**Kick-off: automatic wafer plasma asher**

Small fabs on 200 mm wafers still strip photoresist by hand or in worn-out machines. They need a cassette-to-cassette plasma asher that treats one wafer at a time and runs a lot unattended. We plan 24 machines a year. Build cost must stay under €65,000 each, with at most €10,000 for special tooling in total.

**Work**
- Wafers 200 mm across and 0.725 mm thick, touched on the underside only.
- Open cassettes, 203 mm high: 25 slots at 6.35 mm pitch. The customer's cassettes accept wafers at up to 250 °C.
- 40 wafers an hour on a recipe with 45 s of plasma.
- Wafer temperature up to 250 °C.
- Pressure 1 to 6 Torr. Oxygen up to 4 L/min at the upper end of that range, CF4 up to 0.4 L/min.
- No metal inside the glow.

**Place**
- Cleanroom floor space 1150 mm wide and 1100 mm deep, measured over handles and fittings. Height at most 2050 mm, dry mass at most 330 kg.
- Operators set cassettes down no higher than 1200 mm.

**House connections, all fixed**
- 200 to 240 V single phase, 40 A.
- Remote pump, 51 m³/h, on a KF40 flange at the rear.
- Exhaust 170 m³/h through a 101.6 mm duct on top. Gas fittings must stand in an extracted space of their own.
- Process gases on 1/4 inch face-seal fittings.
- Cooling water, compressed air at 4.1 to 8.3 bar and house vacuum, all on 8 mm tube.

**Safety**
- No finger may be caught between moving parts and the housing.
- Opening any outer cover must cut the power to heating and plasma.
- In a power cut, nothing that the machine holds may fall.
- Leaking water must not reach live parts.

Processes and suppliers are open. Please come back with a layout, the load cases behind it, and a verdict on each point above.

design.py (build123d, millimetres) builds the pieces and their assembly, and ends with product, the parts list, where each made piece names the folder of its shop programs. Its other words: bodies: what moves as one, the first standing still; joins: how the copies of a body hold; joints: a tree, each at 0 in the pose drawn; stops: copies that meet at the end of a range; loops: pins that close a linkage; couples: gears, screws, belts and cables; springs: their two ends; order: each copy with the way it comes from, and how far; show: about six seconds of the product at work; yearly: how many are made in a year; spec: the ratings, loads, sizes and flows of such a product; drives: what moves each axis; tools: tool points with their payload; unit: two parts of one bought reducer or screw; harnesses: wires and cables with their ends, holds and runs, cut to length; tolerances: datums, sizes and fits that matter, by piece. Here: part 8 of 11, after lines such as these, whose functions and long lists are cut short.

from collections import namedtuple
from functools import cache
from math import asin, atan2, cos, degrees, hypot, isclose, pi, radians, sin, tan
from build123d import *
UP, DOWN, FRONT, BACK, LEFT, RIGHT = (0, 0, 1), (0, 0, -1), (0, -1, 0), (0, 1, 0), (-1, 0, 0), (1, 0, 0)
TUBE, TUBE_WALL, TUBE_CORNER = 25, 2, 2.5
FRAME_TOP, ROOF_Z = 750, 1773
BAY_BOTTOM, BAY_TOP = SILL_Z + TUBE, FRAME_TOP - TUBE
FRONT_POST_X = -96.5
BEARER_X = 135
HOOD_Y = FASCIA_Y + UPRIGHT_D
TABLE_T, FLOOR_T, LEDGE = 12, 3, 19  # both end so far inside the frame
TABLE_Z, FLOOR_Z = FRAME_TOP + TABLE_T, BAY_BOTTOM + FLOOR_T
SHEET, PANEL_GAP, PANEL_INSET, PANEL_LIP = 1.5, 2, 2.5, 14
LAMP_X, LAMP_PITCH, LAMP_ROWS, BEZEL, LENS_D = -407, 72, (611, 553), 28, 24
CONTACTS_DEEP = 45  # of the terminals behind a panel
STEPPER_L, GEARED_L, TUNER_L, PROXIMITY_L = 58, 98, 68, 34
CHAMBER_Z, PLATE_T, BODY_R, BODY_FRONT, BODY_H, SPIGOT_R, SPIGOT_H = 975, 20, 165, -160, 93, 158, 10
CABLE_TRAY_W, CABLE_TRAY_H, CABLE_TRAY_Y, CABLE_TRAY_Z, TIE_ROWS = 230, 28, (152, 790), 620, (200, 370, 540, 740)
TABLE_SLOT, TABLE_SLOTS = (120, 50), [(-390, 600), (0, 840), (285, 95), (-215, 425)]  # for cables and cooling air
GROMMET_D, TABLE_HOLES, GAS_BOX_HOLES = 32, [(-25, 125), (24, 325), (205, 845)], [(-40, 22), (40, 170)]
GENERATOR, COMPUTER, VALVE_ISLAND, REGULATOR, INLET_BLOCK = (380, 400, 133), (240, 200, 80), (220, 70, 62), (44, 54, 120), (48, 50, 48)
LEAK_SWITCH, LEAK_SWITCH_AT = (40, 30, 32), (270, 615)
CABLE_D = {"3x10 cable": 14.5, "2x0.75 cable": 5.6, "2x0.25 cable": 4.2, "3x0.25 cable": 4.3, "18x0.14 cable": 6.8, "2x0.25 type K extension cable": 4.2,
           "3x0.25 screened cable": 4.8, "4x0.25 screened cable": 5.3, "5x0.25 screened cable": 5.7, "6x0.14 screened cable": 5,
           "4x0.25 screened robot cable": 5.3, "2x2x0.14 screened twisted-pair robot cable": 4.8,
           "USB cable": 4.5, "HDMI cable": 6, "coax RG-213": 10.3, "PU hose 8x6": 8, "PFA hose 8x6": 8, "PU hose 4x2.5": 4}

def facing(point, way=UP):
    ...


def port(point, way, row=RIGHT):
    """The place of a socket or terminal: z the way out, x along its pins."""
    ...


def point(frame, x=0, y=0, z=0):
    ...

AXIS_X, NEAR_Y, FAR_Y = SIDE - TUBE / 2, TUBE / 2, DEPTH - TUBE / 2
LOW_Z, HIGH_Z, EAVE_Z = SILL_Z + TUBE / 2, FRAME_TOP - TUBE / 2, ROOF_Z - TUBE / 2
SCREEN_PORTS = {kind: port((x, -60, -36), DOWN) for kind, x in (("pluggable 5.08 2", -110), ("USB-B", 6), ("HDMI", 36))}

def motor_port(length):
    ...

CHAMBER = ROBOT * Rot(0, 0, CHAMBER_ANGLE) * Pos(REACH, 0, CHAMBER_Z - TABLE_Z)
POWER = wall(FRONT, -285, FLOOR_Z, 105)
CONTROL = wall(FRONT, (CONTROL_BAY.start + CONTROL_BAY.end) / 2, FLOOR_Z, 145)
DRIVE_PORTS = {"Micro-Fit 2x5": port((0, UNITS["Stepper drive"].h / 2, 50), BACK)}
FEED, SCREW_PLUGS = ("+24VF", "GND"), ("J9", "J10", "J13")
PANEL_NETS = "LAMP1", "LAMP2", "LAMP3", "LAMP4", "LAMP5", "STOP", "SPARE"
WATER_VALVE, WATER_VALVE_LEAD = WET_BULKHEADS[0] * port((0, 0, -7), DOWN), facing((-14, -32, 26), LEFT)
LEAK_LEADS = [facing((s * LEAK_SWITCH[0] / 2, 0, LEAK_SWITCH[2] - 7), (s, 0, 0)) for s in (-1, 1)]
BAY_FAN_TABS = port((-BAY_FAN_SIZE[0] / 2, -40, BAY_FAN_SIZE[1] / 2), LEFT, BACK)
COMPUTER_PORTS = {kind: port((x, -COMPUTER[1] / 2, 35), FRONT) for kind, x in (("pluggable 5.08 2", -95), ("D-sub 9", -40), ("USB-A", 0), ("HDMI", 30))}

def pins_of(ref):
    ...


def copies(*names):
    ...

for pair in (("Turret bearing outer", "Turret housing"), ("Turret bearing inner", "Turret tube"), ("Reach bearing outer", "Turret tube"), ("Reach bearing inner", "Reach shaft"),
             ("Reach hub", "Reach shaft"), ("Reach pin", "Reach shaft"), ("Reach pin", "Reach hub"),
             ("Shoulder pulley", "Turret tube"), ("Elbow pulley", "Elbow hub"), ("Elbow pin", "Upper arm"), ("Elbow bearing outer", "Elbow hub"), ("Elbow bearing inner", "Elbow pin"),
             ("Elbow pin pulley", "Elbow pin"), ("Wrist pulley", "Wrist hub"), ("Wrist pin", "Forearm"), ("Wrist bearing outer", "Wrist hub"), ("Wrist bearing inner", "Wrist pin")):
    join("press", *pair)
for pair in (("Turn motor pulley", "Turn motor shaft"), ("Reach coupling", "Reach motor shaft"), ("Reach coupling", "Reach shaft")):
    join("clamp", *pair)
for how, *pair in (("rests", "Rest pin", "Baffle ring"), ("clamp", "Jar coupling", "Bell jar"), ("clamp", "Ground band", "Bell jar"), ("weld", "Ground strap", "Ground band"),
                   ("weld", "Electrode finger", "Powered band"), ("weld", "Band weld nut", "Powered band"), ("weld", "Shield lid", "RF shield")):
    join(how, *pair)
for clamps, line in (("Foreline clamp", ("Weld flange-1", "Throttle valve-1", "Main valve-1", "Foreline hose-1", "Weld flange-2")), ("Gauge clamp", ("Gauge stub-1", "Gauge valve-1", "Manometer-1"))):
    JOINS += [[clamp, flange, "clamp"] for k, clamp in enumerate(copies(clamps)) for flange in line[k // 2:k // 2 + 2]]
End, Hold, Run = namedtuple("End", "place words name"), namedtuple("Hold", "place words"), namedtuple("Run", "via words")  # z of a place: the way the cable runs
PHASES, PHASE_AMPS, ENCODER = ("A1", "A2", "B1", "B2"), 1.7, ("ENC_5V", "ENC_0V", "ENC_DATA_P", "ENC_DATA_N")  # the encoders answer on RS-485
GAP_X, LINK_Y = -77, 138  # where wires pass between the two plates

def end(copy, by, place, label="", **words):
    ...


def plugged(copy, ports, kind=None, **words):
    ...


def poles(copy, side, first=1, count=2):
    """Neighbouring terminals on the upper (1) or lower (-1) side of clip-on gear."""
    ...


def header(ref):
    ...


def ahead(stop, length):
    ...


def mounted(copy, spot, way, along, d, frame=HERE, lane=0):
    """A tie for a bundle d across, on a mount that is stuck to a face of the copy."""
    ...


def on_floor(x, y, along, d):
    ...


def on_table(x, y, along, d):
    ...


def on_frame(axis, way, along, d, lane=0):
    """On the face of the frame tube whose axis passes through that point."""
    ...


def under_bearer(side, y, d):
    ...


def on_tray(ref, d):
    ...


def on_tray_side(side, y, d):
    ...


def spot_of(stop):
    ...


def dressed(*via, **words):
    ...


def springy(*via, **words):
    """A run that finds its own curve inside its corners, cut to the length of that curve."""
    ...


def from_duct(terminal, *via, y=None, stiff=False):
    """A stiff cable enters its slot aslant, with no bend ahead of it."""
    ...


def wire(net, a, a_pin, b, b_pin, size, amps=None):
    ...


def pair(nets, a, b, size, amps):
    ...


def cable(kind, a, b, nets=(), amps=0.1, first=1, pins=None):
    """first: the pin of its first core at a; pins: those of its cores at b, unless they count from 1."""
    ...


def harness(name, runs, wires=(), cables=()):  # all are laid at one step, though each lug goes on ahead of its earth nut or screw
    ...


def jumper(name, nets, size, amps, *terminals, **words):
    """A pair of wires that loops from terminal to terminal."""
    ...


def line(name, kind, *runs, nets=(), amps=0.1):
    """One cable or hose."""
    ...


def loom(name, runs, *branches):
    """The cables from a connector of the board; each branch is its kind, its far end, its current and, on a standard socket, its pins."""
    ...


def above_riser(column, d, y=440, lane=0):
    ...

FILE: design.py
def wire_control():
    supply = "+24V", "GND"
    drives, regulator = copies("Stepper drive"), "Temperature controller-1"
    jumper("24 V feed", supply, "4 mm2", 12, poles("Power supply-1", 1, 5), poles("Distribution block-1", 1))
    jumper("Board supply", supply, "1.5 mm2", 2.5, poles("Distribution block-1", 1, 5), header("J9"))
    jumper("Drive supply", supply, "1.5 mm2", 6, poles("Distribution block-1", 1, 9), *[poles(drive, -1) for drive in drives])
    jumper("Controller supply", supply, "0.75 mm2", 0.2, poles("Distribution block-1", -1, 9), poles(regulator, -1, 3))
    jumper("Drive bus", ("BUS_A", "BUS_B"), "0.5 mm2", 0.05, header("J10"), poles(regulator, 1), *[poles(drive, -1, 3) for drive in drives], cover="twisted")
    jumper("Lamp relay control", ("HEAT", "GND"), "0.5 mm2", 0.02, poles(regulator, -1), poles("Lamp relay-1", -1, 3))

    outlet, computer = poles("Distribution block-1", -1), plugged("Computer-1", COMPUTER_PORTS)
    tie = mounted("Control plate-1", (-130, 118, -FLOOR_T), DOWN, RIGHT, 5.6, CONTROL)
    line("Computer supply", "2x0.75 cable", from_duct(outlet, (GAP_X, 185, tie.place.position.Z), (0, 185, tie.place.position.Z), ahead(tie, -30), tie, "x", ahead(computer, 60), computer, y=118), nets=supply, amps=2)
    outlet, screen = poles("Distribution block-1", 1, 7), plugged("Touchscreen-1", SCREEN_PORTS)
    tie = on_table(70, TABLE_HOLES[0][1], RIGHT, 5.6)
    line("Screen supply", "2x0.75 cable", from_duct(outlet, above_riser(1, 5.6), *[point(Pos(*TABLE_HOLES[0]), 6, 0, z) for z in (BAY_TOP, TABLE_Z + 30)], ahead(tie, -30), tie, "x", ahead(screen, 50), screen, stiff=True), nets=supply, amps=0.8)
    for name, kind, near, far in (("Touch cable", "USB cable", "USB-A", "USB-B"), ("Screen cable", "HDMI cable", "HDMI", "HDMI")):
        a, b = plugged("Computer-1", COMPUTER_PORTS, near), plugged("Touchscreen-1", SCREEN_PORTS, far)
        ties = [mounted("Control plate-1", (a.place.position.X - CONTROL.position.X, y, -FLOOR_T), DOWN, BACK, CABLE_D[kind], CONTROL) for y in (200, 440)]
        line(name, kind, dressed(a, "y", *ties, ahead(ties[1], 110), (*ahead(b, 62)[:2], BAY_TOP), ahead(b, 62), b))

    probes, start, d = [end(copy, "lead", Pos(0, 0, 28)) for copy in copies("Thermocouple")], poles(regulator, 1, 3, 4), 8.4
    ties = [on_frame((BEARER_X, y, HIGH_Z), RIGHT, BACK, d) for y in (160, 490)]
    table, edge = mounted("Table-1", (240, 520, FRAME_TOP), DOWN, RIGHT, d), mounted("Chamber plate-1", (-90, -BODY_R, -PLATE_T / 2), FRONT, UP, d, CHAMBER)
    harness("Thermocouple lead", [from_duct(start, above_riser(2, d), (20, 138, 660), (60, 80, 700), "x z", *ties, "y", table, ahead(table, 60), (345, 555, HIGH_Z), (345, 555, 800), "xy", edge, stiff=True),
                                  *[dressed(edge, ahead(edge, 25), point(probe.place, -35, 0, 45), ahead(probe, 45), probe) for probe in probes]],
            cables=[cable("2x0.25 type K extension cable", start, probe, (f"{use}_PLUS", f"{use}_MINUS"), 0.01, first) for probe, use, first in zip(probes, ("TC", "LIMIT_TC"), (1, 3))])

    start, relay = header("J11"), poles("Safety relay-1", 1, 3, 8)
    contacts = port((0, 0, -CONTACTS_DEEP), DOWN)
    fittings = [end(copy, "spade 2.8", contacts, pitch=8) for copy in copies("Pilot lamp", "Push button")]
    key, (mushroom, button) = end("Key switch-1", "ferrule", contacts, pitch=4.5), [end(copy, "ferrule", contacts, pitch=7) for copy in copies("Emergency contact block")]

    def behind_panel(terminal, column, d, lane, fars):
        z = sum(LAMP_ROWS) / 2
        post = on_frame((FRONT_POST_X, NEAR_Y, z), BACK, LEFT, d, lane)
        ties = [mounted("Indicator panel-1", (LAMP_X + (k + 0.5) * LAMP_PITCH, PANEL_INSET + SHEET, z), BACK, LEFT, d, lane=lane) for k in range(3, column - 1, -1)]
        drops = [dressed(min((tie for tie in ties if tie.place.position.X > far.place.position.X), key=lambda tie: tie.place.position.X), "x y", ahead(far, 30), far) for far in fars]
        return [from_duct(terminal, above_riser(0, d, 350, lane), (-45, 100, z), ahead(post, -35), post, ahead(post, 22), ahead(ties[0], -18), *ties), *drops]

    commons = [start, *sorted(fittings, key=lambda far: -far.place.position.X)]
    harness("Front panel loom", behind_panel(start, 0, 6, -3, fittings),
            [*[wire(net, start, k, far, 2, "0.5 mm2", 0.02) for k, (net, far) in enumerate(zip(PANEL_NETS, fittings), 1)],
             *[wire(FEED[0], a, len(PANEL_NETS) + 1 if a is start else 1, b, 1, "0.5 mm2", 0.1) for a, b in zip(commons, commons[1:])]])
    runs = behind_panel(relay, 2, 6, 3, [key, button])
    fork = next(stop for stop in runs[0].via if isinstance(stop, Hold))
    harness("Emergency stop loop", [*runs, dressed(fork, above_riser(0, 4.5), (*TABLE_HOLES[0], BAY_TOP), "z", ahead(mushroom, 30), mushroom)],
            [*pair(("RESET1", "RESET2", "ENABLE1", "ENABLE2"), relay, key, "0.5 mm2", 0.1),
             *[wire(f"STOP_{channel}{k}", *hop, "0.5 mm2", 0.1) for channel, pin in (("A", 1), ("B", 3))
               for k, hop in enumerate(((relay, 4 + pin, mushroom, pin), (mushroom, pin + 1, button, pin), (button, pin + 1, relay, 5 + pin)), 1)]])


def wire_protection():
    supply, kind = ("+24V", "GND"), "2x0.75 cable"
    d = CABLE_D[kind]
    jumper("Lamp relay feed", ("L11", "N11"), "2.5 mm2", 13, poles("Heater contactor-1", 1, 3), poles("Lamp relay-1", -1))
    jumper("Heater limit", ("LIMIT", "GND"), "0.5 mm2", 0.1, poles("Temperature controller-1", -1, 5), poles("Heater contactor-1", 1))

    (sensor, output), valve = [end("Leak switch-1", "lead", place, label) for place, label in zip(LEAK_LEADS, ("in", "out"))], end("Water valve-1", "lead", WATER_VALVE_LEAD)
    ties = [on_floor(130, y, BACK, d) for y in (330, 540)]
    line("Leak switch supply", kind, from_duct(header("J13"), (GAP_X, 200, FLOOR_Z + 158), (-20, 290, FLOOR_Z + 90), ahead(ties[0], -45), *ties, ahead(ties[1], 20), "yz", sensor, y=158, stiff=True), nets=pins_of("J13"), amps=0.3)
    ties = [on_floor(385, LEAK_SWITCH_AT[1], RIGHT, d), on_floor(428, 770, BACK, d)]
    line("Water valve lead", kind, dressed(output, ahead(output, 45), ahead(ties[0], -18), ties[0], "x", ties[1], ahead(ties[1], 30), (*ahead(valve, 38)[:2], 250), ahead(valve, 38), valve), nets=("WATER_ON", "COOLING"), amps=0.25)

    fan, ties = end("Bay fan-1", "spade 2.8", BAY_FAN_TABS, pitch=8), [mounted("RF generator-1", (GAP_X, y, FLOOR_Z + GENERATOR[2]), UP, BACK, d) for y in (440, 740)]
    line("Bay fan supply", kind, from_duct(poles("Distribution block-1", -1, 5), (GAP_X, 200, FLOOR_Z + 178), ahead(ties[0], -40), *ties, y=178, stiff=True),
         springy(ties[1], ahead(ties[1], 50), (-110, 830, 340), ahead(fan, 75), fan), nets=supply, amps=0.25)

def wire_handler():
    """Phases and encoder have a cable each, on a row of the plug each; the drive earths the drain wires of both screens."""
    power, data = "4x0.25 screened robot cable", "2x2x0.14 screened twisted-pair robot cable"
    d, over = 8.6, CABLE_TRAY_Z + 32
    drives = [plugged(copy, DRIVE_PORTS) for copy in copies("Stepper drive")]
    sender, receiver, lift, turn = (end(copy, "Micro-Fit 2x5", motor_port(STEPPER_L)) for copy in copies("Screw motor", "Turn motor"))
    reach = end("Reach motor-1", "lead", facing((0, 0, -GEARED_L - 6), DOWN))

    def motor_cable(name, *runs):
        ends = runs[0].via[0], runs[-1].via[-1]
        harness(name, runs, cables=[cable(power, *ends, (*PHASES, "PHASE_SCREEN")), cable(data, *ends, (*ENCODER, "ENC_SCREEN"), first=6, pins=range(6, 11))])

    def to_bearer(k):
        tie = under_bearer(1, 168 + 22 * k, d)
        return drives[k], (*spot_of(drives[k])[:2], over), "y", ahead(tie, 45), tie

    motor_cable("Receiver motor cable", springy(drives[0], (*spot_of(drives[0])[:2], over), "xy", ahead(receiver, 70), receiver))
    motor_cable("Sender motor cable", springy(*to_bearer(1), tie := under_bearer(-1, 190, d), ahead(tie, -50), (-200, 300, tie.place.position.Z),
                                              ahead(table := mounted("Table-1", (-320, 335, FRAME_TOP), DOWN, LEFT, d), -70), table, "x", ahead(sender, 130), sender))
    tie = under_bearer(-1, TABLE_SLOTS[3][1], d)
    motor_cable("Turn motor cable", springy(*to_bearer(2), "x", ahead(tie, 60), tie), springy(tie, ahead(tie, -95), ahead(turn, 120), turn))
    tie = on_tray_side(-1, 290, d)
    motor_cable("Reach motor cable", springy(*to_bearer(3), ahead(to_bearer(3)[-1], -40), "xy", tie), springy(tie, ahead(tie, -130), ahead(tie, -310), "xy", ahead(reach, 200), reach))
    motor_cable("Lift motor cable", springy(*to_bearer(4), "xz", lift))

    start, ties = header("J1"), [on_tray("J1", 10.1)[0], on_tray("J1", 8.8)[1]]
    switches, sensors = ([end(copy, "lead", Pos(0, 0, PROXIMITY_L)) for copy in copies(name)] for name in ("Limit switch", "Cassette sensor"))
    left, right = under_bearer(-1, 140, 8.8), under_bearer(1, 420, 8.8)
    near = [mounted("Table-1", (x, y, FRAME_TOP), DOWN, way, 4.3) for x, y, way in ((-235, 268, LEFT), (215, 320, FRONT))]
    plate, table = mounted("Power plate-1", (122, 392, -FLOOR_T), DOWN, BACK, 4.3, POWER), mounted("Table-1", (330, 420, FRAME_TOP), DOWN, RIGHT, 7.3)
    post = on_frame((AXIS_X, HOOD_Y - TUBE / 2, 520), LEFT, DOWN, 4.2, 3.5)
    loom("Handler loom", [dressed(start, "z", ties[0], ties[1], "y", ahead(right, -35), right, ahead(right, 40), ahead(table, -40), table),
                          dressed(start, ahead(start, 70), ahead(left, 50), left),
                          dressed(left, "x", ahead(plate, 60), plate, "z", ahead(switches[0], 18), switches[0]), dressed(left, ahead(left, -25), "xy", ahead(switches[1], 25), switches[1]),
                          dressed(table, ahead(table, 90), ahead(post, -35), post, "z", ahead(switches[2], 35), switches[2]), dressed(table, ahead(table, 50), ahead(switches[3], 25), switches[3]),
                          dressed(ties[0], ahead(ties[0], 100), (*TABLE_HOLES[1], 670), "z", switches[4]),
                          *[dressed(tie, ahead(tie, lead), ahead(mount, -35), mount, ahead(mount, 25), ahead(sensor, 30), sensor) for tie, lead, mount, sensor in zip((left, right), (-30, 30), near, sensors)]],
         *[("2x0.25 cable", switch, 0.02) for switch in switches], *[("3x0.25 cable", sensor, 0.02) for sensor in sensors])
